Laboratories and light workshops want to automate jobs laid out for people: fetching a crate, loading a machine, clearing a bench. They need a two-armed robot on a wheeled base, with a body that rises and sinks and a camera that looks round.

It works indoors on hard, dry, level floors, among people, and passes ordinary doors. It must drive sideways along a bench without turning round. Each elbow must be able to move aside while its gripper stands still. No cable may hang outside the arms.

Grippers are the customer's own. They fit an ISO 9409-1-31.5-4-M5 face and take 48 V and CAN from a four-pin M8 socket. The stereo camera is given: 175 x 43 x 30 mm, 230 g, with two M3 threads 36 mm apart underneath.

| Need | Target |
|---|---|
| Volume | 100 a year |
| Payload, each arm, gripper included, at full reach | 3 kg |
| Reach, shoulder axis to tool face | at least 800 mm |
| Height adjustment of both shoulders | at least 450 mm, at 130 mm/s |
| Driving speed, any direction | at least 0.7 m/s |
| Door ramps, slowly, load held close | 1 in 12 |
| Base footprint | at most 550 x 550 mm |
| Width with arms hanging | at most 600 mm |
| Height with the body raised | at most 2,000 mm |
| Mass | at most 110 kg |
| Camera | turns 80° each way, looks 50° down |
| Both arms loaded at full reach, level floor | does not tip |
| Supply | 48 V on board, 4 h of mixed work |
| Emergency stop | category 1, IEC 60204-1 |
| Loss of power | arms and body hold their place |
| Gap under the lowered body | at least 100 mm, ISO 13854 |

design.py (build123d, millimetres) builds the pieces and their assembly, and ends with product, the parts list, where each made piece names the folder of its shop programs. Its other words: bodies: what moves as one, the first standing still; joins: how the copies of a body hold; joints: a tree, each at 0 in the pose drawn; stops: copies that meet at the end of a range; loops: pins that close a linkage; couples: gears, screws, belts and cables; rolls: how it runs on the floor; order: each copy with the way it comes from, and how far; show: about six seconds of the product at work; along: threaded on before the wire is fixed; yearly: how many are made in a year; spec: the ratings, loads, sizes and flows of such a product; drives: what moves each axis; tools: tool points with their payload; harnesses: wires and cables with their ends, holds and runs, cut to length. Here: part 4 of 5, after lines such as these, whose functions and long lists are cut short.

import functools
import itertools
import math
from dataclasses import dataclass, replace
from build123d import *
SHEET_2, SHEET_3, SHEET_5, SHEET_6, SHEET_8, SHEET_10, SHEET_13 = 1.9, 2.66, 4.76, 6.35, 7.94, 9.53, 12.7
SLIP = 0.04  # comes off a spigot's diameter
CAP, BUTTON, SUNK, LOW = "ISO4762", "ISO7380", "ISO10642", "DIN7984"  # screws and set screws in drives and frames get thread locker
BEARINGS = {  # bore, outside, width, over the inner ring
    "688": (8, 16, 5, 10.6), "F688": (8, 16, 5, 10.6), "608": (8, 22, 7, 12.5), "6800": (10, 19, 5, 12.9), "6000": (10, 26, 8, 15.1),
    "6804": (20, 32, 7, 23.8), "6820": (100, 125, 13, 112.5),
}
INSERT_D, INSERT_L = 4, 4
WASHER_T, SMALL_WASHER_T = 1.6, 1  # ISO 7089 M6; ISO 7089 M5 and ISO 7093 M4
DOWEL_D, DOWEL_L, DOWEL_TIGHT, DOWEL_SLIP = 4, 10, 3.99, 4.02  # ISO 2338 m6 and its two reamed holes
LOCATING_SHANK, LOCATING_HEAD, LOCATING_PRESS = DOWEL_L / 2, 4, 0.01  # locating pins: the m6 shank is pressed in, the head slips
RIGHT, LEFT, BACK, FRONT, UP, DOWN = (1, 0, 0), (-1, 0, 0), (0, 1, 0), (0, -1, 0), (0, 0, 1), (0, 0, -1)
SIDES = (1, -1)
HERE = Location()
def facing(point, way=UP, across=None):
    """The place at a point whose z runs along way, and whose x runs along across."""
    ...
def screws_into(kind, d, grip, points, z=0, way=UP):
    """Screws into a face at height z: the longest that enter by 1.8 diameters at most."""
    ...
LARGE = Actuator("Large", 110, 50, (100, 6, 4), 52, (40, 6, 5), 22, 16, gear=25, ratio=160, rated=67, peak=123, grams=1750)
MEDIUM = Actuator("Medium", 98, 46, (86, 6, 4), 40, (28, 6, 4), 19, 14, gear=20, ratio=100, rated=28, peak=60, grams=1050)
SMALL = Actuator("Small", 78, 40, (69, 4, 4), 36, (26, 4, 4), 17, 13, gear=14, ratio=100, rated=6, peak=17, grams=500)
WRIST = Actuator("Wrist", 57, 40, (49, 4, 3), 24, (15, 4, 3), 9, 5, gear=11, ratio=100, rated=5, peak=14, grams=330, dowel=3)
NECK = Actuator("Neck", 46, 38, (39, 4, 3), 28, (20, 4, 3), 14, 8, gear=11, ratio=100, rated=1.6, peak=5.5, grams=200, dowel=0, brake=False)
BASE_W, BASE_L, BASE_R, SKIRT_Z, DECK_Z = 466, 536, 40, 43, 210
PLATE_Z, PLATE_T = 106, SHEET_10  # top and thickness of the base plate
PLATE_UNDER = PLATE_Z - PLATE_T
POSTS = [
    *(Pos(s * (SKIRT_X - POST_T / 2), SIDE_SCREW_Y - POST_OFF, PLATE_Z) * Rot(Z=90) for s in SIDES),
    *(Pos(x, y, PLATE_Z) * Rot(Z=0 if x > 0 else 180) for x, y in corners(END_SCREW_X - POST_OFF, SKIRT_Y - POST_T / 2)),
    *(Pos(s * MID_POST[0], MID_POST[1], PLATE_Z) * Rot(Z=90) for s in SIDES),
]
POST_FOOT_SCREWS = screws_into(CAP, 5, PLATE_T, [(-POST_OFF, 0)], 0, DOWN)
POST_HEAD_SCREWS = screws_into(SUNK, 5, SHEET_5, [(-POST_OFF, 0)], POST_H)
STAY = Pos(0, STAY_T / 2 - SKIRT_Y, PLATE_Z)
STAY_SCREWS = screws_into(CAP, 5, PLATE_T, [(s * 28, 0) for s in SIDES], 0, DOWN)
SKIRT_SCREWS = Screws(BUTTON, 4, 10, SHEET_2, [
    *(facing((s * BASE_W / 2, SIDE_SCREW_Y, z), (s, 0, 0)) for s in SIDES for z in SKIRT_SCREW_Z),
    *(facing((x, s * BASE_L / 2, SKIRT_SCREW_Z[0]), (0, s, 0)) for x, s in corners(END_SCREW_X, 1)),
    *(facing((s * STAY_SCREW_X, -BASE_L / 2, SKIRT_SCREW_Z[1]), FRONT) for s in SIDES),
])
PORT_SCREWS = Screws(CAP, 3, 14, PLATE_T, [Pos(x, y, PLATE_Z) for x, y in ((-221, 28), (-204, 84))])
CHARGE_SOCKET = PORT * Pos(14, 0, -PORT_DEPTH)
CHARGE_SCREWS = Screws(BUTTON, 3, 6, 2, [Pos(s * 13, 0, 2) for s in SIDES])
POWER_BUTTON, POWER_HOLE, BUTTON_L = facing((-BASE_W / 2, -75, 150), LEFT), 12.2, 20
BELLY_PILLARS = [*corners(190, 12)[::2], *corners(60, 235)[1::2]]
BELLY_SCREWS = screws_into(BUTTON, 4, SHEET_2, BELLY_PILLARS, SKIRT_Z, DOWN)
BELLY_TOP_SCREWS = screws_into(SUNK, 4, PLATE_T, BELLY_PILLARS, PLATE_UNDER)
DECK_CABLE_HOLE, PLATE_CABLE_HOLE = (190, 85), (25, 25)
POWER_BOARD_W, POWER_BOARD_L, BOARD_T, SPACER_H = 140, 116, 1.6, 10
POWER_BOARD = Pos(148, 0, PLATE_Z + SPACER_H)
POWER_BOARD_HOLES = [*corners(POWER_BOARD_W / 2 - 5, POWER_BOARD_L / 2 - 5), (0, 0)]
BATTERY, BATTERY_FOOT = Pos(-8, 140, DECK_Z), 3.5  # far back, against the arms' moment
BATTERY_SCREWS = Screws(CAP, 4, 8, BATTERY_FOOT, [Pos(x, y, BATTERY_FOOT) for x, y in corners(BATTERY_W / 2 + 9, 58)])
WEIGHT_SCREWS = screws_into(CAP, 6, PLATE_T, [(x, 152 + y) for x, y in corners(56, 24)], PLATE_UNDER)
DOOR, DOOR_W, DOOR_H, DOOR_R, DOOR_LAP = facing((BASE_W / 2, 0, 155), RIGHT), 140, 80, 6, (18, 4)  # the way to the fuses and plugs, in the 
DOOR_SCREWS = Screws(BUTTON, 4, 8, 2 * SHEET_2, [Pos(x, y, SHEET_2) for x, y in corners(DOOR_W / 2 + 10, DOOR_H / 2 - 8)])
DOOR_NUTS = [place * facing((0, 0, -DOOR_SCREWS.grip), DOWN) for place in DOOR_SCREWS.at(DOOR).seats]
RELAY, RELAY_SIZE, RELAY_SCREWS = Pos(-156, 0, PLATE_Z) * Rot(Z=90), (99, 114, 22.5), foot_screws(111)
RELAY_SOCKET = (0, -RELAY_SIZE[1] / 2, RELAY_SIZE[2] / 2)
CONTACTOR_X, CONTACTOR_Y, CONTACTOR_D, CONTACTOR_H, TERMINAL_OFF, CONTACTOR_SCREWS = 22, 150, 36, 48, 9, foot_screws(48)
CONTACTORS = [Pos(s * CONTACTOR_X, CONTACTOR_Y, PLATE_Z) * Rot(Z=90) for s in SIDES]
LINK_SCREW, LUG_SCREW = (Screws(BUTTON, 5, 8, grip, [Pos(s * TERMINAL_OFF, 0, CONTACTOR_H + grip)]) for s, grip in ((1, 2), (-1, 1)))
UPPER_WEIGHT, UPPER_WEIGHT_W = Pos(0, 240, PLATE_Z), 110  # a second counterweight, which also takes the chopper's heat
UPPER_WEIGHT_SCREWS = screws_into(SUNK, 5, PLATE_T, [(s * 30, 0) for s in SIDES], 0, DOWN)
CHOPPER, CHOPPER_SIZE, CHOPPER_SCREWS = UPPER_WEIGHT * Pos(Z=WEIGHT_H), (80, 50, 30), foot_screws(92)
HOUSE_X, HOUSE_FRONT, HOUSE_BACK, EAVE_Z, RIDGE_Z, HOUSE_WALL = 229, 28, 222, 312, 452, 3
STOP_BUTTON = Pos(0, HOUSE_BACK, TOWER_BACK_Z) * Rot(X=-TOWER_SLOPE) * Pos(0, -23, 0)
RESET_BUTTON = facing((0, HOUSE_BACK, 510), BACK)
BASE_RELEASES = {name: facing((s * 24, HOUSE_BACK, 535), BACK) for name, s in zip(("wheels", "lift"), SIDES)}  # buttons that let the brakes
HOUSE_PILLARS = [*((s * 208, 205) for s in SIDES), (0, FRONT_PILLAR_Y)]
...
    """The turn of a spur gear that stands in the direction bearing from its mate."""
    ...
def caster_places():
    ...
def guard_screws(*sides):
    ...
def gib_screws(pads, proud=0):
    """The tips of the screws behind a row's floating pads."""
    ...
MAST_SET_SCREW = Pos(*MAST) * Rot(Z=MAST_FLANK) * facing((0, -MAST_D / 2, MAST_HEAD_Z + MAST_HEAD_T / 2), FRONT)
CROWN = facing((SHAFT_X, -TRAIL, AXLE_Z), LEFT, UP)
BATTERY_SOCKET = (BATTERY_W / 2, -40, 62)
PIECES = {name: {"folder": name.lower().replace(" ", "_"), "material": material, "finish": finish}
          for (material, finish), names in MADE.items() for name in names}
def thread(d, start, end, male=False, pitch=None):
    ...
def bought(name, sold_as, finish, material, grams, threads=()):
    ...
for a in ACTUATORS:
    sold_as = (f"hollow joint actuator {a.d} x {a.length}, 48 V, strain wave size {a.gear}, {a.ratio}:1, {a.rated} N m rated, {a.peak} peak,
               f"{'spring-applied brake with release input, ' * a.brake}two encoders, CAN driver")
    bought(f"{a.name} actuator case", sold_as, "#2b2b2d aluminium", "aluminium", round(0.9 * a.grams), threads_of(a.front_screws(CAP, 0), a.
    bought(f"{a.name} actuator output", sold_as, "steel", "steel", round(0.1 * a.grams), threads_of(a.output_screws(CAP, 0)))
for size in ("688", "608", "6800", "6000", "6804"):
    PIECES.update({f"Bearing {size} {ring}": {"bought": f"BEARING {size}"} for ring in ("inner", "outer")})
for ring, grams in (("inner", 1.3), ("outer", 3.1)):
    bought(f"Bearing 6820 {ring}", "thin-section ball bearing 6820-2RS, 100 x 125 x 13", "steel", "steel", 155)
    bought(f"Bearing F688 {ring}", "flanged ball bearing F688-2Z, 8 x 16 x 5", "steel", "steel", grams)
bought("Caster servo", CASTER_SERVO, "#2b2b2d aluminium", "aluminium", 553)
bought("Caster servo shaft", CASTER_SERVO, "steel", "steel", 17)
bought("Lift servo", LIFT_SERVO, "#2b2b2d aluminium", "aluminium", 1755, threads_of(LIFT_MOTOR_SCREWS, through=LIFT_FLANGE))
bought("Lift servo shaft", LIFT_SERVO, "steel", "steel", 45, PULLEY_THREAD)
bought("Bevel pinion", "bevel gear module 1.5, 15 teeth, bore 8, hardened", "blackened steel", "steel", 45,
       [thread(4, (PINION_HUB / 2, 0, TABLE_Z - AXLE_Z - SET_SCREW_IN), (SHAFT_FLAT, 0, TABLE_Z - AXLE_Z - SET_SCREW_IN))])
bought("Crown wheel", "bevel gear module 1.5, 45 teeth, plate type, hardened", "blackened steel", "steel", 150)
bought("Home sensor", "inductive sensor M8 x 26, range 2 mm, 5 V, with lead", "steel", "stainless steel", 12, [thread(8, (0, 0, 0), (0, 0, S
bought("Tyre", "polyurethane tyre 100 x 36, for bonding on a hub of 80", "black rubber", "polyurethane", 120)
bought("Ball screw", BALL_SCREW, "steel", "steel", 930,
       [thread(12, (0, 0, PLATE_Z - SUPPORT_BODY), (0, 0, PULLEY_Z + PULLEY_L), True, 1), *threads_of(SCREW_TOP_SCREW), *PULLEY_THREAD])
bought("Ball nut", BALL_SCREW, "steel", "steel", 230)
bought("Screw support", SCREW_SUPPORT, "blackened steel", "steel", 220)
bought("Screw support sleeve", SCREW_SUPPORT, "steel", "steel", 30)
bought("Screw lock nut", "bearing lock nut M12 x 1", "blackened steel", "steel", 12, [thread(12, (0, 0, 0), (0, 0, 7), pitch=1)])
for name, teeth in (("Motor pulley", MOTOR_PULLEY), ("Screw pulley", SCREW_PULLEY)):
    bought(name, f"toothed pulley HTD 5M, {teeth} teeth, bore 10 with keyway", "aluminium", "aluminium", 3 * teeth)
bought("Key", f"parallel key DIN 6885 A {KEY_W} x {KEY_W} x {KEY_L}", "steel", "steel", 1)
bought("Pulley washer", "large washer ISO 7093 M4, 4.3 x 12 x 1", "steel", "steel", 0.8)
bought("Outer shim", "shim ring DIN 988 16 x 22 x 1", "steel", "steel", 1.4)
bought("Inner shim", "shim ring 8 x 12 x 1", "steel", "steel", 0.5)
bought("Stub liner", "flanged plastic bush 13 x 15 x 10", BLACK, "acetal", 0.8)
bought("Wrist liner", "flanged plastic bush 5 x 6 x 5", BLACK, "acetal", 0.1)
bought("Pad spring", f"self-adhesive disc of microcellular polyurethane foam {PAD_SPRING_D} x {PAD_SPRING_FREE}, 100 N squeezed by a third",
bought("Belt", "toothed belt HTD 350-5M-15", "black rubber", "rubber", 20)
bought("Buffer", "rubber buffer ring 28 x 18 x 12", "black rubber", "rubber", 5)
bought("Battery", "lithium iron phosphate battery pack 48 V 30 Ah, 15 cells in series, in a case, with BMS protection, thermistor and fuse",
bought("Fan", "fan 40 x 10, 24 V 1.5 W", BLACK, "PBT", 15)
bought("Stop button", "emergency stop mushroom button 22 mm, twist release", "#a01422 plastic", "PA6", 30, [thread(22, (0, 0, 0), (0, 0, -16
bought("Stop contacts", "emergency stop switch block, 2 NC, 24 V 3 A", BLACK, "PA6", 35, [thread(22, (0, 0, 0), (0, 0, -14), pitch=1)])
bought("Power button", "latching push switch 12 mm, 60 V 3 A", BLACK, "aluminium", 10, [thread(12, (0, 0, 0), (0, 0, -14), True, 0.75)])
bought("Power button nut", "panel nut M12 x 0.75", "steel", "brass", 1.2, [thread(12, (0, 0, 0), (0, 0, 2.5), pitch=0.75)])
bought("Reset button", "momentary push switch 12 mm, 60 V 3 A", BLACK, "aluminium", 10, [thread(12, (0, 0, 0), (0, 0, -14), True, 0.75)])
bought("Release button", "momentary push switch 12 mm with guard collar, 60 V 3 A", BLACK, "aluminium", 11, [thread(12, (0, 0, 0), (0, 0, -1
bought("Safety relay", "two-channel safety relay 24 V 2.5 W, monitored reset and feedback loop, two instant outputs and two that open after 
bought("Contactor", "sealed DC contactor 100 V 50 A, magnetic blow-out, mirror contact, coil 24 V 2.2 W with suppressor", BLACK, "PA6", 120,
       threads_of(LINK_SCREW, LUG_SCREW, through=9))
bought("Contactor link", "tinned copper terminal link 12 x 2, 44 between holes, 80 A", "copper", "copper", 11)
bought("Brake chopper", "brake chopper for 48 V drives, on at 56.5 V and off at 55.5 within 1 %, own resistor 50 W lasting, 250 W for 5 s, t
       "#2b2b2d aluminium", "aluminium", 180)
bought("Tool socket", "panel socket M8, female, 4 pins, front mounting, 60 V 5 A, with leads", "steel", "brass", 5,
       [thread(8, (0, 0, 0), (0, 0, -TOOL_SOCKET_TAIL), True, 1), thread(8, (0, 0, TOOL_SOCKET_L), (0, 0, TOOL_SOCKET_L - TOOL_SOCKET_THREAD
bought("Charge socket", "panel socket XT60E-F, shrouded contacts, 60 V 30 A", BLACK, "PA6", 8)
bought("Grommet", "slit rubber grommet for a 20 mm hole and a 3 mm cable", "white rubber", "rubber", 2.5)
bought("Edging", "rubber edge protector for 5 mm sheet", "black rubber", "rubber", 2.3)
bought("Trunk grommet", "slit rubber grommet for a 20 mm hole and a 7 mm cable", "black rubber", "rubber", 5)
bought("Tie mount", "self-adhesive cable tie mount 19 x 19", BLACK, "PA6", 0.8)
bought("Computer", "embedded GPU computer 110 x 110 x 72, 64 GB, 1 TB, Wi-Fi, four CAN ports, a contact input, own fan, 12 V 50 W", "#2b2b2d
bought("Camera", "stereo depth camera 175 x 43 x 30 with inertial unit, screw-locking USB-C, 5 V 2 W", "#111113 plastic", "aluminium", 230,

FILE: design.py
bought("Board spacer", "hexagon spacer M3 x 10, male-female", "brass", "brass", 2, [thread(3, (0, 0, 0), (0, 0, -6), True), thread(3, (0, 0, SPACER_H), (0, 0, 3))])
bought("Stop screw", f"low-head cap screw {LOW} M4x6", "steel", "steel", 1.3, [thread(4, (0, 0, 0), (0, 0, -6), True)])
for name, shank, head, size, grams in (("Diamond pin", DOWEL_D, "diamond", DOWEL_D, 0.8), ("Wrist diamond pin", WRIST.dowel, "diamond", WRIST.dowel, 0.4),
                                       ("Spar round pin", SPAR_PIN_SHANK, "round", DOWEL_D, 0.7), ("Spar diamond pin", SPAR_PIN_SHANK, "diamond", DOWEL_D, 0.5)):
    bought(name, f"hardened locating pin, press-fit shank {shank} m6 x {LOCATING_SHANK:g}, {head} head {size - SLIP:g} x {LOCATING_HEAD}", "steel", "steel", grams)
bought("Mount diamond pin", f"hardened locating pin, press-fit shank {MOUNT_DOWEL_D} m6 x {MOUNT_PIN_SHANK}, diamond head {MOUNT_DOWEL_D - MOUNT_PIN_SLIP:g} x {MOUNT_PIN_HEAD}",
       "steel", "steel", 3.9)
PIECES.update({name: {"bought": size} for name, size in (
    ("Insert", f"INSERT M3x{INSERT_L}"), ("Set screw", "ISO4026 M4x5"), ("Washer", "ISO7089 M6"), ("Sensor nut", "ISO4035 M8x1"),
    ("Axle washer", "ISO7089 M5"), ("Clinch nut", "CLINCH M4"), ("Dowel", f"ISO2338 {DOWEL_D}x{DOWEL_L}"),
    ("Stop pin", f"ISO2338 {DOWEL_D}x{STOP_PIN_L}"), ("Shoulder stop pin", f"ISO2338 {A1_PIN_D}x{A1_PIN_L}"),
    ("Mount dowel", f"ISO2338 {MOUNT_DOWEL_D}x{MOUNT_DOWEL_L}"))})


# ================================================================ assembly, in its order
PLACES, BODIES, JOINS, JOINTS, DRIVES, COUPLES, LOOPS, TOOLS, GROUPS = {}, {"base": []}, [], [], [], [], [], [], []
UNITS, TIES, WIRED = {}, {}, {}  # electric units, with their places; tie mounts; the step after which each arm cable is laid
SCREW_NAMES = {CAP: "Cap screw", BUTTON: "Button screw", SUNK: "Countersunk screw"}


def numbers(vector):
    return [round(v, 4) + 0.0 for v in vector]


def point(place, spot=(0, 0, 0)):
    return numbers((place * Pos(*spot)).position)


def heading(place, way=UP):
    return numbers((place * Pos(*way)).position - place.position)


class Bench:
    """A sub-assembly: notes each copy's place and body, and the steps that put it together."""

    def __init__(self, body, frame=HERE):
        self.body, self.frame, self.steps = body, frame, []

    def place(self, piece, at=HERE, body=None):
        PLACES.setdefault(piece, []).append(self.frame * at)
        copy = f"{piece}-{len(PLACES[piece])}"
        BODIES.setdefault(body or self.body, []).append(copy)
        return copy

    def step(self, copies, way, travel):
        self.steps.append({"put": copies, "from": heading(self.frame, way), "travel": travel} if self.steps else {"put": copies})

    def put(self, piece, at=HERE, way=None, travel=150, body=None):
        """Puts a piece on from the side way, or along its own z."""
        copy = self.place(piece, at, body)
        self.step([copy], way or heading(at), travel)
        return copy

    def put_all(self, piece, places, travel=60, body=None):
        by_way = {}
        for at in places:
            by_way.setdefault(tuple(heading(at)), []).append(self.place(piece, at, body))
        for way, copies in by_way.items():
            self.step(copies, way, travel)
        return sum(by_way.values(), [])

    def screw(self, *sets, body=None):
        for screws in sets:
            piece = f"{SCREW_NAMES[screws.kind]} M{screws.d}x{screws.length}"
            PIECES[piece] = {"bought": f"{screws.kind} M{screws.d}x{screws.length}"}
            self.put_all(piece, screws.seats, screws.length + 20, body)

    def set_screw(self, tip, body=None):
        self.put("Set screw", tip * Pos(Z=5), travel=15, body=body)

    def inserts(self, copy, *sets):
        places = [at * Pos(Z=-screws.grip) for screws in sets for at in screws.seats]
        JOINS.extend([insert, copy, "press"] for insert in self.put_all("Insert", places, 10))

    def unit(self, fixed, moving, at, bodies, way, travel=150, turn=0):
        copies = [self.place(fixed, at, bodies[0]), self.place(moving, at * Rot(Z=turn), bodies[1])]
        self.step(copies, way, travel)
        return copies

    def bearing(self, size, mouth, housing, shaft_body, join="press"):
        """Fixes a bearing into the seat under mouth, and gives its inner ring."""
        outer, inner = self.unit(f"Bearing {size} outer", f"Bearing {size} inner", mouth * Pos(Z=-BEARINGS[size][2]), (None, shaft_body), heading(mouth), 40)
        JOINS.append([outer, housing, join])
        return inner

    def actuator(self, drive, at, joint, moves, way, axis, limits, speed, turn=0):
        copies = self.unit(f"{drive.name} actuator case", f"{drive.name} actuator output", at, (None, moves), way, turn=turn)
        UNITS[joint] = (copies[0], self.frame * at, drive)
        if axis:
            hinge(joint, self.body, moves, point(self.frame * at, (0, 0, -6)), axis, limits)
        DRIVES.append({"joint": joint, "by": copies, "rated": drive.rated, "peak": drive.peak, "speed": speed, "brake": drive.brake})

    def dowels(self, copy, places, body=None):
        pressed(copy, *self.put_all("Dowel", [at * Pos(Z=-DOWEL_L / 2) for at in places], 30, body))

    def pinned(self, piece, at, places, pin="Diamond pin", travel=150, body=None):
        """Puts a link on an output. Its pins are pressed in on the bench, so that no press load goes through the actuator's bearing."""
        link = Bench(body or self.body, self.frame * at)
        pressed(copy := link.put(piece), *link.put_all(pin, places, 30))
        self.fit(piece.lower(), link, heading(at), travel)
        return copy

    def washered(self, washer, thickness, screws, body=None):
        self.put_all(washer, [at * Pos(Z=-thickness) for at in screws.seats], 20, body)
        self.screw(screws, body=body)

    def board(self, piece, at, holes):
        self.put_all("Board spacer", [at * Pos(x, y, -SPACER_H) for x, y in holes], 30)
        self.put(piece, at)
        self.screw(screws_into(CAP, 3, BOARD_T, holes).at(at))

    def button(self, piece, name, at, wall):
        UNITS[name] = (self.put(piece, at), self.frame * at, None)
        self.put("Power button nut", at * facing((0, 0, -wall), DOWN), travel=30)

    def tie_mounts(self, copy, *names):
        for name in names:
            JOINS.append([mount := self.put("Tie mount", TIE_MOUNTS[name], travel=12), copy, "glue"])
            TIES[name] = (mount, self.frame * TIE_MOUNTS[name])

    def fit(self, name, group, way, travel=150, path=None):
        """Puts on a sub-assembly that was built aside."""
        GROUPS.append(name)
        name = f"{name} {GROUPS.count(name)}"
        first = not self.steps
        self.steps.append({"group": name, "steps": group.steps})
        self.step([f"@{name}"], way, travel)
        if first or path:
            self.steps[-1] = {"put": [f"@{name}"], **({"path": path} if path else {})}
        return f"@{name}"


def hinge(name, on, moves, at, axis, limits=None):
    JOINTS.append({"name": name, "type": "hinge", "on": on, "moves": moves, "at": at, "axis": list(axis), **({"range": list(limits)} if limits else {})})


def pressed(shaft, *rings):
    JOINS.extend([shaft, ring, "press"] for ring in rings)


def build_wheel(name, frame):
    wheel, fork = Bench(f"{name} wheel", frame), f"{name} fork"
    hub = wheel.put("Wheel hub", AXLE)
    tyre = wheel.put("Tyre", AXLE)
    JOINS.append([hub, tyre, "glue"])
    rings = [wheel.bearing("6000", AXLE * facing((0, 0, HUB_DISH - HUB_W / 2), DOWN), hub, fork)]
    wheel.put("Wheel spacer", AXLE * Pos(Z=HUB_DISH - HUB_W / 2 + BEARINGS["6000"][2]), body=fork)
    rings.append(wheel.bearing("6000", AXLE * Pos(Z=HUB_W / 2 - CROWN_PILOT), hub, fork))
    crown = wheel.put("Crown wheel", CROWN, RIGHT)
    wheel.screw(CROWN_SCREWS.at(AXLE))
    pressed(wheel.put("Axle", AXLE, LEFT, body=fork), *rings)
    wheel.put("Axle spacer", AXLE * Pos(Z=HUB_W / 2 - CROWN_PILOT), body=fork)
    for s in SIDES:
        wheel.dowels(wheel.put("Fork leg", Pos(X=s * LEG_X), (s, 0, 0), body=fork), [Pos(X=s * LEG_X) * LEG_DOWEL], fork)
    wheel.washered("Axle washer", SMALL_WASHER_T, AXLE_SCREWS.at(AXLE), fork)
    return wheel, crown

def build_caster(name):
    """From each geared servo, steering goes by 18:72 to the fork, and drive by 18:32:18 over the steering axis, then 15:45 to the wheel."""
    spot, housing_turn, fork_turn = CASTERS[name]
    fork, shaft, idler = (f"{name} {part}" for part in ("fork", "shaft", "idler"))
    frame, housing_at, shaft_at = Pos(*spot) * Rot(Z=fork_turn), Rot(Z=housing_turn - fork_turn), Pos(SHAFT_X, -TRAIL)
    idler_turn = meshing_turn(IDLER_TEETH, PINION_TEETH, 0, math.degrees(math.atan2(TRAIL, -SHAFT_X)))
    caster = Bench(fork, frame)
    table = caster.put("Turntable")
    outer, inner = caster.unit("Bearing 6820 outer", "Bearing 6820 inner", Pos(Z=PLATE_Z), ("base", fork), UP)
    post = caster.put("Idler post")
    pressed(table, inner, post)
    between = shaft_at * Pos(Z=TABLE_Z + SHAFT_LIP + BEARINGS["608"][2])
    rings = [caster.bearing("608", between, table, shaft)]
    caster.put("Outer shim", between)
    caster.put("Inner shim", between, body=shaft)
    rings.append(caster.bearing("608", shaft_at * Pos(Z=TABLE_TOP), table, shaft))
    gear = caster.put("Steering gear")
    upright = Bench(shaft, frame * shaft_at)
    pressed(upright.put("Drive shaft"), *rings)
    planet = upright.put("Drive pinion", Pos(Z=TABLE_TOP))
    upright.set_screw(facing((SHAFT_FLAT, 0, TABLE_TOP + SET_SCREW_IN), RIGHT))
    caster.fit("shaft", upright, UP)
    bevel = caster.put("Bevel pinion", shaft_at * Pos(Z=AXLE_Z), DOWN, body=shaft)
    caster.set_screw(shaft_at * facing((SHAFT_FLAT, 0, TABLE_Z - SET_SCREW_IN), RIGHT), shaft)
    wheel, crown = build_wheel(name, frame)
    caster.fit("wheel", wheel, DOWN)
    caster.screw(FORK_SCREWS)
    aside = Bench(idler, frame * Pos(Z=IDLER_Z) * Rot(Z=idler_turn))
    idler_gear = aside.put("Idler gear")
    lower = aside.bearing("688", Rot(X=180), idler_gear, fork)
    aside.put("Idler spacer", Pos(Z=BEARINGS["688"][2]), body=fork)
    pressed(post, lower, aside.bearing("688", Pos(Z=IDLER_W), idler_gear, fork))
    caster.fit("idler", aside, UP)
    caster.screw(IDLER_SCREW)
    pressed(outer, caster.put("Caster housing", housing_at, body="base"))
    UNITS[f"{name} home"] = (caster.put("Home sensor", housing_at * HOME_SENSOR, body="base"), frame * housing_at * HOME_SENSOR, None)
    caster.put("Sensor nut", housing_at * HOME_SENSOR * Pos(Z=HOUSING_TOP - HOME_SENSOR.position.Z), travel=20, body="base")
    hinge(f"{name} steer", "base", fork, point(frame, (0, 0, PLATE_Z + 6)), UP)
    hinge(f"{name} wheel", fork, wheel.body, point(frame * AXLE), heading(frame, RIGHT))
    hinge(shaft, fork, shaft, point(frame * shaft_at, (0, 0, PLATE_Z)), UP)
    hinge(idler, fork, idler, point(frame, (0, 0, IDLER_Z + 2)), UP)
    COUPLES.append({"follows": shaft, "drive": f"{name} wheel", "ratio": CROWN_TEETH / BEVEL_TEETH, "between": [bevel, crown]})
    COUPLES.append({"follows": idler, "drive": shaft, "ratio": -PINION_TEETH / IDLER_TEETH, "between": [idler_gear, planet]})
    trains = (("steer", STEER_SERVO, ("Steering pinion", SET_SCREW_IN), gear, STEER_TEETH, 0, 0, f"{name} steer", STEER_TEETH / PINION_TEETH * MESH_EFFICIENCY, 360),
              ("wheel", DRIVE_SERVO, ("Motor pinion", MOTOR_SCREW_IN), idler_gear, IDLER_TEETH, idler_turn, 180, idler, CROWN_TEETH / BEVEL_TEETH * MESH_EFFICIENCY ** 3, 920))
    hub_z, gearhead = -SERVO_NOSE - 0.5, SERVO_RATIO * SERVO_EFFICIENCY
    for job, at, (piece, screw_in), mate, teeth, mate_turn, bearing, leader, gain, speed in trains:
        rotor = f"{name} {job} rotor"
        turn = Rot(Z=meshing_turn(PINION_TEETH, teeth, mate_turn + fork_turn - housing_turn, bearing))
        servo = Bench(rotor, frame * housing_at * at)
        motor = [servo.place("Caster servo", body="base"), servo.place("Caster servo shaft", turn)]
        servo.step(motor, UP, 0)
        pinion = servo.put(piece, turn * Pos(Z=hub_z) * Rot(X=180))
        servo.set_screw(turn * facing((SHAFT_FLAT, 0, hub_z - screw_in), RIGHT))
        caster.fit("servo", servo, UP)
        caster.screw(SERVO_SCREWS.at(housing_at * at), body="base")
        UNITS[f"{name} {job}"] = (motor[0], servo.frame, None)
        hinge(rotor, "base", rotor, point(servo.frame, (0, 0, 10)), UP)
        # The wheel's rotor follows the sum of the idler's turn on the fork and the steering
        COUPLES.append({"follows": rotor, "drive": leader, "ratio": -teeth / PINION_TEETH, "between": [pinion, mate]})
        DRIVES.append({"joint": f"{name} {job}", "by": motor, "rated": round(MOTOR_RATED * gearhead * gain, 1), "peak": round(MOTOR_PEAK * gearhead * gain, 1),
                       "speed": speed, "brake": True, **({"with": f"{name} steer"} if job == "wheel" else {})})
    return caster


def build_lift(robot):
    """The servo turns the screw by 18:30, so 3000 rpm lift the torso by 150 mm/s."""
    robot.frame = COLUMN
    JOINS.append([robot.put("Mast", Pos(*MAST)), "Base plate-1", "glue"])  # retaining compound, which cures with the head on the screw
    support, sleeve = robot.unit("Screw support", "Screw support sleeve", HERE, ("base", "lift screw"), UP)
    robot.screw(SUPPORT_SCREWS)
    JOINS.append([robot.put("Buffer", Pos(Z=PLATE_Z + SUPPORT_FLANGE)), support, "glue"])
    spindle = Bench("torso", COLUMN)
    screw, nut = spindle.unit("Ball screw", "Ball nut", HERE, ("lift screw", "torso"), UP)
    spindle.put("Nut plate", way=DOWN, travel=620)
    spindle.screw(NUT_SCREWS)
    robot.fit("spindle", spindle, UP, 700)
    robot.put("Screw lock nut", facing((0, 0, PLATE_Z - SUPPORT_BODY - 1), DOWN), body="lift screw")
    motor = [robot.place("Lift servo", LIFT_MOTOR), robot.place("Lift servo shaft", Pos(Y=-BELT_CENTRES), "lift rotor")]
    robot.step(motor, UP, 150)
    UNITS["lift"] = (motor[0], COLUMN * LIFT_MOTOR, None)
    robot.washered("Washer", WASHER_T, LIFT_MOTOR_SCREWS.at(LIFT_MOTOR))
    pulleys = []
    for piece, y, body in (("Motor pulley", -BELT_CENTRES, "lift rotor"), ("Screw pulley", 0, "lift screw")):
        at = Pos(0, y, PULLEY_Z)
        robot.put("Key", at * PULLEY_KEY, travel=20, body=body)
        pulleys.append(robot.put(piece, at, DOWN, body=body))
        robot.washered("Pulley washer", SMALL_WASHER_T, PULLEY_SCREW.at(at), body)
        hinge(body, "base", body, point(COLUMN, (0, y, PLATE_Z + 5)), UP)
    # The endless belt is slipped over the flanges with the servo slid in, and then tensioned
    robot.steps.append({"put": [belt := robot.place("Belt", Pos(Z=PULLEY_Z + 1.5))], "in_place": "wound"})
    collar = Bench("lift screw", COLUMN * Pos(Z=SCREW_SHOULDER))
    JOINS.append([collar.put("Stop collar"), collar.put("Buffer", Pos(Z=-BUFFER_H), DOWN), "glue"])
    robot.fit("stop collar", collar, UP)
    head = Bench("base", COLUMN)
    bracket = head.put("Mast head")
    pressed(screw, head.bearing("6800", Pos(Z=SCREW_TOP), bracket, "lift screw"))
    robot.fit("mast head", head, UP)
    robot.washered("Washer", WASHER_T, SCREW_TOP_SCREW, "lift screw")
    robot.set_screw(MAST_SET_SCREW)
    for piece, body, pads, screws in (("Inner tube", "torso", LOWER_PADS, INNER_SCREWS), ("Outer tube", "base", UPPER_PADS, OUTER_SCREWS)):
        stage = Bench(body, COLUMN)
        tube = stage.put(piece)
        for tip in gib_screws(pads, PAD_FLOAT - GIB_PLAY):
            stage.set_screw(tip)
        pressed(tube, *stage.put_all("Guide pad", pads[2:], 20))
        JOINS.extend([spring, tube, "glue"] for spring in stage.put_all("Pad spring", pads[:2], 20))
        stage.put_all("Floating pad", pads[:2], 20)
        robot.fit("column tube", stage, UP, 1300)
        robot.screw(screws, body=body)
    JOINTS.append({"name": "lift", "type": "slide", "on": "base", "moves": "torso", "at": point(COLUMN, (0, 0, OUTER_TOP - 100)), "axis": list(UP),
                   "range": [-DROP, RISE], "after": {"left elbow": -90, "right elbow": -90}})  # hanging arms would meet the deck
    COUPLES.append({"follows": "lift screw", "drive": "lift", "ratio": -360 / SCREW_LEAD, "between": [screw, nut], "unit": True})
    COUPLES.append({"follows": "lift rotor", "drive": "lift screw", "between": pulleys, "belt": belt})
    DRIVES.append({"joint": "lift", "by": motor, "rated": 1000, "peak": 2500, "speed": 150, "brake": True})
    robot.frame = HERE


def cover(piece, body, *sets, frame=HERE, at=HERE):
    """A printed piece with its heat-set inserts."""
    bench = Bench(body, frame)
    bench.inserts(bench.put(piece, at), *sets)
    return bench


def build_rear_housing():
    housing = cover("Rear housing left", "base", FAN_SCREWS.at(FAN))
    housing.tie_mounts("Rear housing left-1", "housing")
    housing.put("Fan", FAN)
    housing.screw(FAN_SCREWS.at(FAN))
    housing.put("Rear housing right", way=LEFT)
    tower = Bench("base")
    tower.tie_mounts(tower.put("Tower"), "stop")
    tower.put("Stop contacts", STOP_BUTTON * Pos(Z=-HOUSE_WALL), DOWN, 200)
    tower.put("Stop button", STOP_BUTTON)
    tower.button("Reset button", "reset", RESET_BUTTON, HOUSE_WALL)
    for name, at in BASE_RELEASES.items():
        tower.button("Release button", f"{name} release", at, HOUSE_WALL)
    housing.fit("tower", tower, UP)
    JOINS.extend([a, b, "glue"] for a, b in (("Rear housing left-1", "Rear housing right-1"), ("Tower-1", "Rear housing left-1"), ("Tower-1", "Rear housing right-1")))
    return housing


def build_stop_circuit(robot):
    robot.tie_mounts(robot.put("Safety relay", RELAY), "switch side")
    robot.put("Brake chopper", CHOPPER)
    robot.put_all("Contactor", CONTACTORS, 150)
    robot.screw(RELAY_SCREWS.at(RELAY), CHOPPER_SCREWS.at(CHOPPER), CONTACTOR_SCREWS.at(*CONTACTORS))
    robot.put("Contactor link", Pos(0, CONTACTOR_Y + TERMINAL_OFF, PLATE_Z + CONTACTOR_H))
    robot.screw(LINK_SCREW.at(*CONTACTORS), LUG_SCREW.at(*CONTACTORS))


def build_base(robot):
    robot.tie_mounts(robot.put("Base plate"), "switch", "charger", "trunk")
    build_lift(robot)
    for name, place in zip(CASTERS, caster_places()):
        caster = build_caster(name)
        robot.fit("caster", caster, UP, path=[[0, 0, 6], heading(caster.frame, (0, TRAIL - 4, 0)), [0, 0, 160]])
        robot.screw(CASTER_SCREWS.at(place))
    robot.put_all("Post", POSTS, 120)
    robot.put("Front stay", STAY)
    robot.screw(POST_FOOT_SCREWS.at(*POSTS), STAY_SCREWS.at(STAY))
    pocket = cover("Port pocket", "base", PORT_SCREWS, CHARGE_SCREWS.at(CHARGE_SOCKET))
    pocket.put("Charge socket", CHARGE_SOCKET)
    pocket.screw(CHARGE_SCREWS.at(CHARGE_SOCKET))
    robot.fit("port", pocket, DOWN)
    robot.screw(PORT_SCREWS)
    for side, piece in zip(SIDES, ("Corner guard left", "Corner guard right")):
        robot.fit("guard", cover(piece, "base", guard_screws(side)), DOWN)
        robot.screw(guard_screws(side))
    robot.put_all("Belly pillar", [facing((x, y, PLATE_UNDER), DOWN) for x, y in BELLY_PILLARS], 120)
    robot.screw(BELLY_TOP_SCREWS)
    robot.put("Upper counterweight", UPPER_WEIGHT)
    robot.screw(UPPER_WEIGHT_SCREWS.at(UPPER_WEIGHT))
    robot.put("Counterweight", way=DOWN)
    robot.screw(WEIGHT_SCREWS)
    build_stop_circuit(robot)
    robot.tie_mounts("Outer tube-1", "caster", "lift back", "lift side", "relay")
    robot.tie_mounts("Post-7", "post", "coils", "chopper", "contactors")
    robot.tie_mounts("Caster housing-1", "front caster")
    robot.board("Power board", POWER_BOARD, POWER_BOARD_HOLES)
    skirt = Bench("base")
    pressed(skirt.put("Skirt"), *skirt.put_all("Clinch nut", DOOR_NUTS))
    robot.fit("skirt", skirt, UP, 1400)
    robot.screw(SKIRT_SCREWS)
    robot.button("Power button", "power", POWER_BUTTON, SHEET_2)
    deck = Bench("base")
    plate = deck.put("Deck")
    JOINS.append([deck.put("Edging", Pos(*DECK_CABLE_HOLE, DECK_Z)), plate, "snap"])
    deck.put_all("Housing pillar", [Pos(x, y, DECK_Z) for x, y in HOUSE_PILLARS])
    deck.screw(HOUSE_FOOT_SCREWS)
    robot.fit("deck", deck, UP, 1250)
    robot.screw(POST_HEAD_SCREWS.at(*POSTS))
    robot.put("Battery", BATTERY)
    robot.screw(BATTERY_SCREWS.at(BATTERY))
    robot.fit("rear housing", build_rear_housing(), UP, 200)
    robot.screw(HOUSE_SCREWS)
    robot.put("Belly plate", way=DOWN)
    robot.screw(BELLY_SCREWS)
    robot.put("Fuse door", DOOR)
    robot.screw(DOOR_SCREWS.at(DOOR))


ARM_NAMES = {1: "left", -1: "right"}


def build_torso(robot):
    frame = Bench("torso")
    frame.tie_mounts(frame.put("Cap plate", COLUMN), *(f"shoulder {s}" for s in SIDES))
    JOINS.append([frame.put("Trunk grommet", COLUMN * TRUNK_GROMMET), "Cap plate-1", "snap"])
    for side in SIDES:
        front, rear = (MOUNTS[side] * at * Pos(Z=-MOUNT_DOWEL_L / 2) for at in MOUNT_DOWELS[::-side])
        pressed("Cap plate-1", frame.put("Mount dowel", front, travel=30), frame.put("Mount diamond pin", rear * Pos(Z=MOUNT_PIN_SHANK), travel=30))
    for side, arm in ARM_NAMES.items():
        frame.put("Side frame", Pos(X=side * (FRAME_X - SHEET_5 / 2)), (side, 0, 0))
        mount = Bench("torso", MOUNTS[side])
        turn = Rot(Z=0 if side > 0 else 180)
        pressed(mount.put("Shoulder ring"), mount.put("Shoulder stop pin", A1_STOPS[side]))
        mount.actuator(LARGE, turn * A1_DRIVE, f"{arm} shoulder pitch", f"{arm} shoulder", DOWN, RIGHT, A1_RANGE, 120)
        mount.screw(A1_CASE_SCREWS)
        mount.put("Arm mount", way=DOWN)
        mount.screw(RING_SCREWS)
        frame.fit("arm mount", mount, (side, 0, 0))
        frame.screw(MOUNT_FOOT_SCREWS.at(MOUNTS[side]))
    frame.fit("waist", cover("Waist", "torso", ROSETTE_SCREWS, HUMP_SCREWS, SLEEVE_FRONT_SCREWS, SLEEVE_BACK_SCREWS), DOWN)
    frame.screw(WAIST_SCREWS)
    sleeve = Bench("torso")
    sleeve.put("Sleeve")
    sleeve.fit("hatch", cover("Hatch", "torso", HATCH_SCREWS), BACK, path=[[0, 20, 0], [0, 0, 120]])
    sleeve.screw(HATCH_SCREWS)
    frame.fit("sleeve", sleeve, DOWN)
    frame.screw(SLEEVE_FRONT_SCREWS, SLEEVE_BACK_SCREWS)
    robot.body = "torso"
    robot.fit("torso frame", frame, UP, 700)
    robot.screw(CAP_PLATE_SCREWS.at(COLUMN))
    shelf = Bench("torso")
    shelf.tie_mounts(shelf.put("Shelf"), "neck", "neck loop")
    shelf.actuator(NECK, HEAD * PAN_DRIVE, "head pan", "neck", UP, UP, (-90, 90), 60)
    shelf.screw(PAN_CASE_SCREWS.at(HEAD))
    shelf.put("Computer", COMPUTER)
    shelf.screw(COMPUTER_SCREWS.at(COMPUTER))
    shelf.board("Hub board", HUB_BOARD, HUB_BOARD_HOLES)
    WIRED["left shoulder pitch"] = WIRED["right shoulder pitch"] = robot.fit("shelf", shelf, UP)
    robot.screw(MOUNT_TOP_SCREWS.at(*MOUNTS.values()))
    robot.put("Chest", way=FRONT, travel=260)
    robot.screw(CHEST_SCREWS, ROSETTE_SCREWS)
    lid = cover("Torso lid", "torso", LID_FRONT_SCREWS, LID_BACK_SCREWS, at=Rot(Z=-90))
    JOINS.append([lid.put("Neck collar", Pos(0, NECK_Y, TORSO_TOP)), "Torso lid-1", "glue"])
    lid.fit("top box", cover("Top box", "torso", BOX_SCREWS), UP)
    lid.screw(BOX_SCREWS)
    JOINS.append([lid.put("Grommet", GROMMET), "Torso lid-1", "snap"])
    robot.fit("lid", lid, UP)
    robot.screw(LID_FRONT_SCREWS)
    build_head(robot)
    back = Bench("torso")
    back.put("Back cover")
    for side, arm in ARM_NAMES.items():
        back.button("Release button", f"{arm} release", ARM_RELEASES[side], TORSO_WALL)
    robot.fit("back cover", back, BACK, 220)
    robot.screw(BACK_SCREWS, HUMP_SCREWS, LID_BACK_SCREWS)


def build_head(robot):
    robot.body, robot.frame = "neck", HEAD
    neck = robot.put("Neck")
    robot.screw(PAN_SCREWS)
    pivot = Bench("neck", HEAD)  # on the bench, where an anvil bears the inner ring
    ring = pivot.bearing("688", TILT_SEAT, neck, "head", "glue")
    pressed(pivot.put("Tilt stub", TILT_STUB, body="head"), ring)
    robot.fit("tilt pivot", pivot, LEFT, 40)
    robot.actuator(NECK, TILT_DRIVE, "head tilt", "head", RIGHT, RIGHT, (-45, 60), 60)
    robot.screw(TILT_CASE_SCREWS)
    robot.fit("hood", cover("Neck hood", "neck", HOOD_SCREWS, frame=HEAD), RIGHT)
    robot.screw(HOOD_SCREWS)
    head = Bench("head", HEAD)
    head.put("Head bracket")
    head.put("Camera", Pos(Z=BRACKET_TOP))
    head.screw(CAMERA_SCREWS)
    robot.fit("head", head, UP)
    robot.screw(TILT_SCREWS, TILT_STUB_SCREW, body="head")
    robot.body, robot.frame = "torso", HERE


def close_yoke(robot, yoke, frame, body, parent, stub, limb):
    """The driven cheek goes on the output, the limb with its bridge on that cheek, and the idler cheek closes the yoke."""
    robot.body, robot.frame = body, frame
    driven = robot.pinned(f"{yoke.name} drive cheek", HERE, yoke.drive.pins(Pos(Z=yoke.drive.length / 2)), travel=40)
    robot.screw(yoke.hub_screws())
    robot.fit("limb", limb, DOWN)
    robot.screw(yoke.ties(1))
    cheek = Bench(body, frame)
    idler = cheek.put(f"{yoke.name} idler cheek")
    pressed(stub, cheek.bearing("6804", Pos(Z=-yoke.inner), idler, parent))
    robot.fit("idler cheek", cheek, DOWN)
    robot.screw(yoke.ties(-1))
    pressed(stub, closed := robot.put("Stub liner", facing((0, 0, -yoke.inner - BEARINGS["6804"][2]), DOWN), travel=30, body=parent))
    for under, turn in ((idler, 180), (driven, 0))[:2 if yoke is SHOULDER else 1]:
        JOINS.append([robot.put(f"{yoke.name} cap", Rot(X=turn)), under, "glue"])  # held by double-sided tape, and peeled off for service
    return closed


def start_limb(yoke, yoke_frame, yoke_body, body, frame, joint, axis, limits, speed):
    """A yaw actuator under the bridge of its yoke. The bridge's pin meets a screw head at about 170 degrees from the range's middle."""
    limb = Bench(body, frame)
    limb.actuator(yoke.next_drive, A3_DRIVE, joint, yoke_body, UP, None, limits, speed, turn=90 if yoke is SHOULDER else 0)
    hinge(joint, yoke_body, body, point(frame * A3_DRIVE, (0, 0, -6)), axis, limits)
    at = frame.inverse() * yoke_frame
    midway, heads = Rot(Z=-axis[2] * sum(limits) / 2) * at, yoke.next_drive.front_screws(LOW, 0).at(A3_DRIVE)
    pin, head = max(itertools.product(yoke.stop_pins, heads.seats), key=lambda two: ((midway * two[0]).position - two[1].position).length)
    limb.put("Stop screw", head, travel=30)
    bridge = Bench(yoke_body, yoke_frame)
    pressed(block_copy := bridge.put(f"{yoke.name} bridge"), bridge.put("Stop pin", pin))
    pressed(block_copy, *bridge.put_all("Diamond pin", yoke.next_drive.pins(yoke.next_place), 30))
    bridge.dowels(block_copy, yoke.dowels(*SIDES, relief=BRIDGE_RELIEF))
    limb.fit("bridge", bridge, UP)
    limb.screw(yoke.foot_screws().at(at), body=yoke_body)
    return limb


def build_wrist(arm, side, frame):
    wrist, hand = Bench(f"{arm} wrist", frame), f"{arm} hand"
    drum = wrist.put("Wrist drum")
    wrist.actuator(WRIST, A7_DRIVE, f"{arm} wrist roll", hand, BACK, (0, -side, 0), (-90, 90), 240)
    wrist.screw(A7_FRONT_SCREWS.at(A7_DRIVE))
    outward = Rot(Z=180 if side > 0 else 0)
    link = Bench(hand, frame)
    pressed(link.put("Rear tool link", Pos(Y=LINK_Y + SHEET_6 / 2) * outward), stub := link.put("Wrist stub", WRIST_STUB, FRONT))
    back = Bench(wrist.body, frame)
    pressed(stub, back.bearing("6800", facing((0, WRIST_Y, 0), BACK), back.put("Wrist back", A7_DRIVE), hand))
    back.fit("rear link", link, BACK)  # on the bench, where an anvil bears the inner ring through the back's opening
    pressed(stub, back.put("Wrist liner", facing((0, WRIST_Y - BEARINGS["6800"][2], 0), FRONT), travel=20, body=hand))
    UNITS[f"{arm} tool"] = (back.put("Tool socket", TOOL_SOCKET, body=hand), frame * TOOL_SOCKET, None)
    WIRED[f"{arm} tool"] = UNITS[f"{arm} wrist roll"][0]
    wrist.fit("wrist back", back, BACK)
    wrist.screw(A7_BACK_SCREWS.at(A7_DRIVE))
    wrist.body = hand
    wrist.pinned("Wrist hub", A7_DRIVE, WRIST.pins() + LINK_PINS, "Wrist diamond pin")
    front = wrist.put("Tool link", Pos(Y=-LINK_Y - SHEET_6 / 2) * outward, FRONT)
    wrist.screw(A7_SCREWS.at(A7_DRIVE))
    TOOLS.append({"on": wrist.put("Tool plate", outward, DOWN), "at": point(frame, (0, 0, TOOL_Z)), "payload_kg": 3})
    wrist.screw(TOOL_SCREWS.at(outward))
    JOINS.append([wrist.put("Wrist cap", WRIST_CAP), front, "glue"])
    return wrist, drum

def build_forearm(arm, side, elbow):
    """A6 pitches the wrist by a crank and rod of equal arms, on the arm's outer side."""
    frame = FOREARMS[side]
    body, crank, link, wrist_body = (f"{arm} {part}" for part in ("forearm", "wrist crank", "wrist rod", "wrist"))
    inner, outer = (Rot(Z=180), HERE) if side > 0 else (HERE, Rot(Z=180))
    outward, inward = (side, 0, 0), (-side, 0, 0)
    fore = start_limb(ELBOW, elbow, f"{arm} elbow yoke", body, frame, f"{arm} forearm yaw", (0, 0, side), (-100, 80), 240)
    fore.put("Forearm flange", way=DOWN)
    fore.screw(A5_CASE_SCREWS)
    trunnion = facing((TRUNNION_X, 0, WRIST_Z), LEFT)
    spar = fore.put("Forearm drive spar", inner, inward)
    fore.tie_mounts(fore.put("Forearm brace", way=outward), f"brace {side}")
    fore.screw(FORE_SCREWS.at(inner), BRACE_SCREWS.at(inner))
    ring = fore.bearing("F688", inner * trunnion, spar, wrist_body)
    # The actuator turns the crank, and the wrist follows one to one; its drive is listed at the wrist
    fore.actuator(SMALL, inner * A6_DRIVE, f"{arm} wrist pitch", crank, outward, None, None, 240)
    fore.screw(A6_CASE_SCREWS.at(inner))
    crank_at = inner * A6_DRIVE * inner
    fore.pinned("Wrist crank", crank_at, SMALL.pins(), body=crank)
    fore.screw(CRANK_SCREWS.at(crank_at), body=crank)
    wrist, drum = build_wrist(arm, side, frame * Pos(Z=WRIST_Z))
    fore.fit("wrist", wrist, outward)
    pins = [facing((side * ROD_X, -CRANK_R, z), outward, UP) for z in (WRIST_Z, A6_Z)]
    linkage = Bench(link, frame)
    linkage.put("Wrist rod", pins[0] * Pos(Z=(PIN_L - SHEET_3) / 2))
    for at, owner in zip(pins, (wrist_body, crank)):
        linkage.put("Rod pin", at, body=owner)
    fore.fit("rod", linkage, outward, 30)
    for at, owner in zip(pins, (wrist_body, crank)):
        fore.screw(PIN_SCREW.at(at), body=owner)
    aside = Bench(body, frame)
    pressed(drum, ring, aside.bearing("F688", outer * trunnion, aside.put("Forearm idler spar", outer), wrist_body))
    WIRED[f"{arm} wrist pitch"], WIRED[f"{arm} wrist roll"] = UNITS[f"{arm} wrist pitch"][0], fore.fit("forearm spar", aside, outward)
    fore.screw(FORE_SCREWS.at(outer), BRACE_SCREWS.at(outer))
    hinge(f"{arm} wrist pitch", body, wrist_body, point(frame, (0, 0, WRIST_Z)), RIGHT, (-45, 45))
    hinge(crank, body, crank, point(frame, (0, 0, A6_Z)), RIGHT)
    hinge(link, wrist_body, link, point(frame * pins[0], (0, 0, PIN_L / 2)), RIGHT)
    LOOPS.append({"between": [link, crank], "at": point(frame * pins[1], (0, 0, PIN_L / 2)), "axis": list(RIGHT)})
    return fore


def build_upper_arm(arm, side, shoulder):
    frame, body = UPPER_ARMS[side], f"{arm} upper arm"
    outward, elbow, drive = (side, 0, 0), ELBOWS[side], A4_DRIVES[side]
    upper = start_limb(SHOULDER, shoulder, f"{arm} shoulder yoke", body, frame, f"{arm} upper arm yaw", (0, 0, side), (-210, 85), 180)
    upper.put("Upper arm flange", way=DOWN)
    upper.screw(A3_CASE_SCREWS)
    on_side = lambda screws, s: replace(screws, seats=[at for at in screws.seats if at.position.X * s > 0])
    upper.tie_mounts(upper.put("Upper arm drive spar", Pos(X=-side * (SPAR_X + SHEET_6 / 2)), DOWN), f"spar {side}")
    upper.screw(on_side(SPAR_SCREWS, -side))
    upper.put("Spar spacer", way=outward)
    upper.screw(on_side(SPACER_SCREWS, -side))
    upper.actuator(MEDIUM, drive, f"{arm} elbow", f"{arm} elbow yoke", outward, RIGHT, (-150, 15), 180, turn=-60 * side)
    upper.screw(MEDIUM.front_screws(CAP, SHEET_6).at(drive))
    spar = Bench(body, frame)
    plate = spar.put("Upper arm idler spar", Pos(X=side * (SPAR_X + SHEET_6 / 2)))
    pressed(stub := spar.put("Pivot stub", elbow * facing((0, 0, -SPAR_X - SHEET_6), DOWN)), plate)
    for piece, at in zip(("Spar round pin", "Spar diamond pin"), MEDIUM.back_pins(drive)):
        pressed(plate, spar.put(piece, at, travel=30))
    upper.fit("idler spar", spar, DOWN, path=[[(LOCATING_HEAD + 0.2) * side, 0, 0], [0, 0, -20], [100 * side, 0, 0]])
    upper.screw(MEDIUM.back_screws(CAP, SHEET_6).at(drive), on_side(SPAR_SCREWS, side), on_side(SPACER_SCREWS, side))
    WIRED[f"{arm} elbow"] = UNITS[f"{arm} elbow"][0]
    WIRED[f"{arm} forearm yaw"] = close_yoke(upper, ELBOW, frame * elbow, f"{arm} elbow yoke", body, stub, build_forearm(arm, side, frame * elbow))
    return upper


def build_arm(robot, side):
    arm, centre = ARM_NAMES[side], (side * SHOULDER_X, COLUMN_Y, SHOULDER_Z)
    body, yoke = f"{arm} shoulder", facing(centre, FRONT, DOWN)
    robot.body, robot.frame = body, facing(centre, FRONT, (-side, 0, 0))
    robot.pinned("Shoulder hub", HUB, LARGE.pins())
    robot.screw(A1_SCREWS.at(HUB))
    drum = Bench(body, robot.frame)
    drum.put("Shoulder drive plate")
    drum.actuator(LARGE, A2_DRIVE, f"{arm} shoulder roll", f"{arm} shoulder yoke", DOWN, (0, -side, 0), (-15, 183), 120, turn=90)
    drum.screw(A2_FRONT_SCREWS)
    WIRED[f"{arm} shoulder roll"] = robot.fit("shoulder drum", drum, UP)
    robot.screw(replace(HUB_SCREWS, seats=HUB_SCREWS.seats[:2]))
    back = Bench(body, robot.frame)
    plate = back.put("Shoulder idler plate")
    pressed(stub := back.put("Pivot stub", facing((0, 0, -LARGE.length / 2 - SHEET_6), DOWN)), plate)
    robot.fit("idler plate", back, DOWN)
    robot.screw(replace(HUB_SCREWS, seats=HUB_SCREWS.seats[2:]), A2_BACK_SCREWS)
    robot.put("Shoulder cover", way=LEFT)
    robot.screw(DRUM_SCREWS)
    WIRED[f"{arm} upper arm yaw"] = close_yoke(robot, SHOULDER, yoke, f"{arm} shoulder yoke", body, stub, build_upper_arm(arm, side, yoke))
    robot.body, robot.frame = f"{arm} upper arm", UPPER_ARMS[side]
    for s, piece in ((1, "Upper arm back shell"), (-1, "Upper arm front shell")):
        robot.put(piece, way=(0, s, 0))
        robot.screw(UPPER_RIM_SCREWS[s], UPPER_MID_SCREWS[s])
    robot.body, robot.frame = f"{arm} forearm", FOREARMS[side]
    for turn in (HERE, Rot(Z=180)):
        robot.put("Forearm shell", turn, heading(turn, RIGHT), 60)
        robot.screw(*[screws.at(turn) for screws in FORE_SHELL_SCREWS])


ROBOT = Bench("base")
build_base(ROBOT)
build_torso(ROBOT)
for arm_side in SIDES:
    build_arm(ROBOT, arm_side)


# ================================================================ wiring
# Rails, with their fuses
#   BUS    48 V 30 A   battery, on 6 mm2; the charger feeds it with 54 V through 10 A, on AWG16
#   LOGIC  48 V 3 A    BUS, through the power switch; it stays on in a stop
#   +24V   24 V 0.4 A  LOGIC, on the power board: safety relay, contactor coils and fan
#   DRIVE  48 V 30 A   BUS, through two DC contactors in series: "contactors"
#   +12V   12 V 5 A    LOGIC, on the hub board: computer, and the camera's 5 V from its USB port
# The chopper holds all 48 V rails under 57.1 V. Fuses bear 58 V, switches and sockets 60, the converters 72 and 75; surge diodes clamp at 71.
# Loads: every motor has its driver, its encoders and its brake's output in its own case. No fuse is larger than the thinnest wire behind it bears.
#   each caster   DRIVE, 5 A, AWG20, base CAN      "<caster> feed" to the steering servo, "<caster> link" on to the wheel's servo
#   home sensors  the steering servo's 5 V         "<caster> home"
#   lift          DRIVE, 7.5 A, AWG18, base CAN    "lift"
#   brake chopper DRIVE, 5 A, AWG20                "chopper"
#   each arm      DRIVE, 10 A, AWG16, its own CAN  "trunk" to the hub board, then "<arm> shoulder pitch" and on from joint to joint to the elbow
#   each forearm  its arm's rail, 5 A, AWG22       looped through to the elbow, then from joint to joint, and "<arm> tool" to the gripper's socket
#   pan and tilt  2 A, AWG26, their own CAN        "head pan", "head tilt"
#   stop and reset buttons, fan   +24V             "deck loom", "housing loom"
#   safety relay, coils, power switch, charge socket, computer, camera: the harnesses of their names
# Stop, category 1 of IEC 60204-1: either contact of the button opens the safety relay. Its instant outputs end the precharge and
# open RUN to the computer, which ramps all drives down and sets their brakes. After 1 s its two delayed outputs drop the contactors,
# whatever the computer does. The relay closes again only on the reset button, and only if both mirror contacts show the contactors open.
# When power fails, the spring brakes stop and hold arms, lift and rear casters at once. A capacitor on the power board keeps those of the
# front casters off for 2.5 s more: the rear wheels lose their grip before they lift, so braking with them alone cannot throw the robot forward.
# Four hold-to-run buttons put LOGIC on the brakes' release inputs, with the drives dead: for wheels and lift on the tower, for each arm
# on the torso's back. With a flat battery the charger feeds them. Dead drivers of arms and lift short their motors, so a released
# joint sinks slowly; those of the casters let theirs coast.
# With 3 kg at full reach an arm draws 1.6 A holding it. Its hardest lift takes 6.6 A rms, 13.5 A at the peak and 37 A2s, of the 93 that melt its fuse.
# The last driver of each arm and of the neck terminates its bus.
HEAVY_CONTACT = {"amps": 13, "mm2": 1.5}  # Mini-Fit Plus and Micro-Fit+ contacts, for AWG16
# Lasting currents, at the drives' rated torque
AMPS = {"battery": 28, "charger": 8, "caster": 2, "lift": 4.5, "logic": 1.2, "arm": 6.6, "forearm": 1.5, "neck": 0.5, "computer": 4.2, "fan": 0.06,
        "coil": 0.09, "relay": 0.1, "chopper": 1, "tool": 0.5, "release": 0.8, "precharge": 1.2}
FUSES = {"battery": 30, "charger": 10, "logic": 3, "caster": 5, "lift": 7.5, "chopper": 5, "precharge": 5, "arm": 10, "forearm": 5, "neck": 2}
# Through the joints run loose, fine-stranded wires and a twisted pair for CAN. Each lead is tied with its joint in the middle of its range.
JOINT_WIRE = "PTFE flex"
JOINT_PAIR, TRUNK_PAIR = ("2x0.08 twisted pair 120 ohm robot cable", 1.8), ("2x0.08 screened twisted pair 120 ohm robot cable", 2.2)
# The safety relay's plug and its socket on the power board, pin for pin: supply, both channels, reset loop, precharge, RUN, both coils
RELAY_NETS = ("+24V", "GND", "S11", "S12", "S21", "S22", "S33", "S34", "48V_PRECHARGE", "PRECHARGE", "RUN_A", "RUN_B", "+24V", "COIL1", "+24V", "COIL2")
TRUNK_NETS = ("48V_LEFT", "GND", "LOGIC", "CANH", "RUN_A", "48V_RIGHT", "GND", "GND", "CANL", "RUN_B")
BUTTON_NETS = ("S11", "S12", "S21", "S22", "S33", "RESET", "LOGIC", "FREE_WHEELS", "LOGIC", "FREE_LIFT")
ARM_RELEASE_NETS = ("LOGIC", "FREE_LEFT", "LOGIC", "FREE_RIGHT")
COIL_NETS = ("COIL1", "GND", "RESET", "MIRROR", "COIL2", "DELAYED", "MIRROR", "S34")  # coil and mirror contact of each contactor
CAN_PINS, THROUGH_PIN, RELEASE_PIN = (3, 6), 4, 5  # of a braked drive's plug, after 48 V and GND
TOOL_SUPPLY_PINS, TOOL_CAN_PINS = (1, 3), (2, 4)  # of the four-pin M8 tool socket, by CiA 303-1: 48 V and GND, CANH and CANL
HARNESSES = []


def wire_size(gauge):
    return gauge if isinstance(gauge, str) else f"AWG{gauge}"


def harness(name, after, start, end, way, wires, cover=None, insulation="silicone", cables=()):
    """Wires from one end to another. The way lists free lengths, points and holds in turn."""
    holds = {f"hold{k}": item for k, item in enumerate(way) if isinstance(item, dict)}
    via = ["a", *(f"hold{k}" if isinstance(item, dict) else item for k, item in enumerate(way)), "b"]
    HARNESSES.append({"name": name, "after": after, "ends": {"a": start, "b": end}, "holds": holds, "runs": [{"via": via, "cover": cover} if cover else via],
                      "wires": [[net, f"a.{a}", f"b.{b}", f"{wire_size(gauge)} {colour} {insulation}", amps] for net, a, b, gauge, colour, amps in wires],
                      **({"cables": list(cables)} if cables else {})})


def pair(net, gauge, amps, start=(1, 2), end=(1, 2)):
    return [(net, start[0], end[0], gauge, "red", amps), ("GND", start[1], end[1], gauge, "black", amps)]


def can(bus="", pins=CAN_PINS, end=None):
    end = end or pins
    return [(f"CANH{bus}", pins[0], end[0], 26, "yellow", 0.05), (f"CANL{bus}", pins[1], end[1], 26, "green", 0.05)]


def can_cable(cable, bus="", pins=CAN_PINS):
    cores = [[net, str(a), str(b), colour, amps] for net, a, b, _, colour, amps in can(bus, pins)]
    return [{"kind": cable[0], "d": cable[1], "from": "a", "to": "b", "cores": cores}]


def release(net):
    return [(net, RELEASE_PIN, RELEASE_PIN, 24, "violet", AMPS["release"])]


def caster_nets(name):
    """A caster's supply, and the release of its brakes."""
    return "48V_" + "".join(word[0] for word in name.upper().split()), "FREE_FRONT" if "front" in name else "FREE_WHEELS"


def run_contact(pins):
    return [("RUN_A", pins[0], pins[0], 26, "white", 0.01), ("RUN_B", pins[1], pins[1], 26, "grey", 0.01)]


def on_board(board, reference):
    return {"board": f"{board} board-1", "ref": reference, "keyed": "by its label and its length"}


def end_on(copy, by, place, spot=(0, 0, 0), out=UP, row=RIGHT, **words):
    return {"on": copy, "by": by, "at": point(place, spot), "out": heading(place, out), "row": heading(place, row), **words}


def on_actuator(joint, side, **words):
    copy, place, drive = UNITS[joint]
    return end_on(copy, f"Micro-Fit 2x{drive.poles // 2}", place, drive.socket(side), RIGHT, BACK, keyed="both sockets are wired alike", **words)


def on_button(name):
    copy, place, _ = UNITS[name]
    return end_on(copy, "lead", place, (0, 0, -BUTTON_L), DOWN, pitch=3)


def points(place, *spots):
    return [point(place, spot) for spot in spots]


def tie(copy, place, spot, along, **words):
    return {"tie": copy, "at": point(place, spot), "along": heading(place, along), **words}


def on_mount(name, radius=3.3, **words):
    return tie(*TIES[name], (0, 0, TIE_MOUNT_H + radius), RIGHT, **words)


def wire_casters():
    feeds = {  # socket, the way across the base, and its last points about the caster
        "front left": ("J11", [204, [125, -66, 172], [165, -136, 178], on_mount("front caster"), 160], [(30, 40, 182), (48, 76, 196), (76, 68, 188)]),
        "front right": ("J9", [135, [80, -4, 176], [50, 2, 188], on_mount("caster"), 222], [(133, 83, 186), (96, 76, 186), (80, 64, 186)]),
        "rear left": ("J6", [157], [(149, 69, 168), (133, 93, 184), (84, 68, 186)]),
        "rear right": ("J7", [135, [78, 30, 168], [32, 56, 176], on_mount("post"), 173], [(120, 98, 184), (90, 82, 186)]),
    }
    for (name, (reference, way, spots)), frame in zip(feeds.items(), caster_places()):
        rail, free = caster_nets(name)
        wires = pair(rail, 20, AMPS["caster"]) + can() + release(free)

        def socket(job, which, by="Micro-Fit 2x3"):
            copy, place, _ = UNITS[f"{name} {job}"]
            return end_on(copy, by, place, (SERVO_SOCKETS[which], SERVO_SOCKET_Y, SERVO_SOCKET_Z), BACK, keyed="both sockets are wired alike")

        harness(f"{name} feed", "Power board-1", on_board("Power", reference), socket("steer", "in"), way + points(frame, *spots), wires, "twisted")
        harness(f"{name} link", "Power board-1", socket("steer", "out"), socket("wheel", "in"), [105, *points(frame, (46, 58, 186), (-16, 58, 186))], wires, "twisted")
        harness(f"{name} home", "Power board-1", end_on(UNITS[f"{name} home"][0], "lead", frame * HOME_SENSOR, (0, 0, SENSOR_L), pitch=1.2),
                socket("steer", "home", "JST PH 3"), [95, *points(frame, (22, 48, 175), (52, 64, 175), (67, 56, 184))],
                [("+5V", 1, 1, 26, "brown", 0.02), ("GND", 2, 2, 26, "blue", 0.02), ("HOME", 3, 3, 26, "black", 0.01)])


def wire_base():
    copy, place, _ = UNITS["lift"]
    harness("lift", "Power board-1", on_board("Power", "J10"), end_on(copy, "Mini-Fit 2x3", place, LIFT_SOCKET, LEFT, BACK),
            [125, [84, -24, 162], [62, 0, 166], on_mount("lift back"), 160, [-60, -2, 166], on_mount("lift side"), 117, [-56, -150, 176], [-73, -173, 182]],
            pair("48V_LIFT", 18, AMPS["lift"]) + can() + release("FREE_LIFT"), "twisted")
    harness("battery", "Power board-1", on_board("Power", "J1"), end_on("Battery-1", "XT90", BATTERY, BATTERY_SOCKET, RIGHT, BACK, after="Battery-1"),
            [180, [194, 68, 195], [198, 92, 240], [192, 100, 266]], pair("BAT", "6 mm2", AMPS["battery"], (2, 1), (2, 1)))
    harness("charge socket", "Power board-1", on_board("Power", "J2"), end_on("Charge socket-1", "solder", CHARGE_SOCKET, (0, 0, -14), DOWN, pitch=7.2),
            [305, [160, 54, 156], [70, 58, 150], [30, 36, 125], [18, 32, 93], on_mount("charger"), 135], pair("CHARGE", 16, AMPS["charger"], (2, 1), (2, 1)))
    harness("power switch", "Power button nut-1", on_board("Power", "J3"), on_button("power"),
            [175, [102, 56, 142], [60, 62, 125], on_mount("switch"), 125, on_mount("switch side"), 125, [-185, -65, 140]],
            [("SWITCH", 1, 1, 22, "red", AMPS["logic"]), ("LOGIC", 2, 2, 22, "orange", AMPS["logic"])], "twisted")


def wire_stop_circuit():
    harness("safety relay", "Power board-1", on_board("Power", "J13"), end_on("Safety relay-1", "pluggable 3.81 16", RELAY, RELAY_SOCKET, FRONT),
            [165, [105, 28, 158], [50, 4, 146], on_mount("relay"), 100, [-55, 4, 128]],
            [(net, k, k, 20, "red", AMPS["precharge"]) if "PRECHARGE" in net else (net, k, k, 24, "black" if net == "GND" else "blue", AMPS["relay"])
             for k, net in enumerate(RELAY_NETS, 1)], "braid")
    harness("chopper", "Power board-1", on_board("Power", "J15"), end_on("Brake chopper-1", "lead", CHOPPER, (36, -CHOPPER_SIZE[1] / 2, 16), FRONT, pitch=2.5),
            [185, [136, 24, 156], [76, 46, 182], on_mount("chopper"), 124, [48, 150, 176]], pair("48V_CHOPPER", 20, AMPS["chopper"]), "twisted")
    lugs = {f"k{k}": end_on(f"Contactor-{k}", "ring M5", at, (-TERMINAL_OFF, 0, CONTACTOR_H), LEFT, UP) for k, at in enumerate(CONTACTORS, 1)}
    HARNESSES.append({
        "name": "contactors", "after": "Power board-1", "ends": {"a": on_board("Power", "J12"), **lugs},
        "holds": {"post": on_mount("contactors", 5.5)},
        "runs": [["a", 220, [165, 28, 178], [90, 62, 166], "post"], ["post", 85, [6, 92, 156], "k1"], ["post", 100, [-12, 90, 156], "k2"]],
        "wires": [["BUS", "a.1", "k1.1", "6 mm2 red silicone", AMPS["battery"]], ["DRIVE", "a.2", "k2.1", "6 mm2 orange silicone", AMPS["battery"]]]})
    leads = {f"k{k}": end_on(f"Contactor-{k}", "lead", at, (-CONTACTOR_D / 2, 0, 20), LEFT, BACK, pitch=1.6) for k, at in enumerate(CONTACTORS, 1)}
    HARNESSES.append({
        "name": "coils", "after": "Power board-1", "ends": {"a": on_board("Power", "J14"), **leads}, "holds": {"post": on_mount("coils")},
        "runs": [["a", 190, [130, 44, 156], [70, 60, 138], [26, 70, 124], "post"], ["post", 39, "k1"], ["post", 65, [0, 114, 125], "k2"]],
        "wires": [[net, f"a.{k + 1}", f"k{k // 4 + 1}.{k % 4 + 1}", f"AWG24 {('red', 'black', 'white', 'white')[k % 4]} silicone", AMPS["coil"]]
                  for k, net in enumerate(COIL_NETS)]})
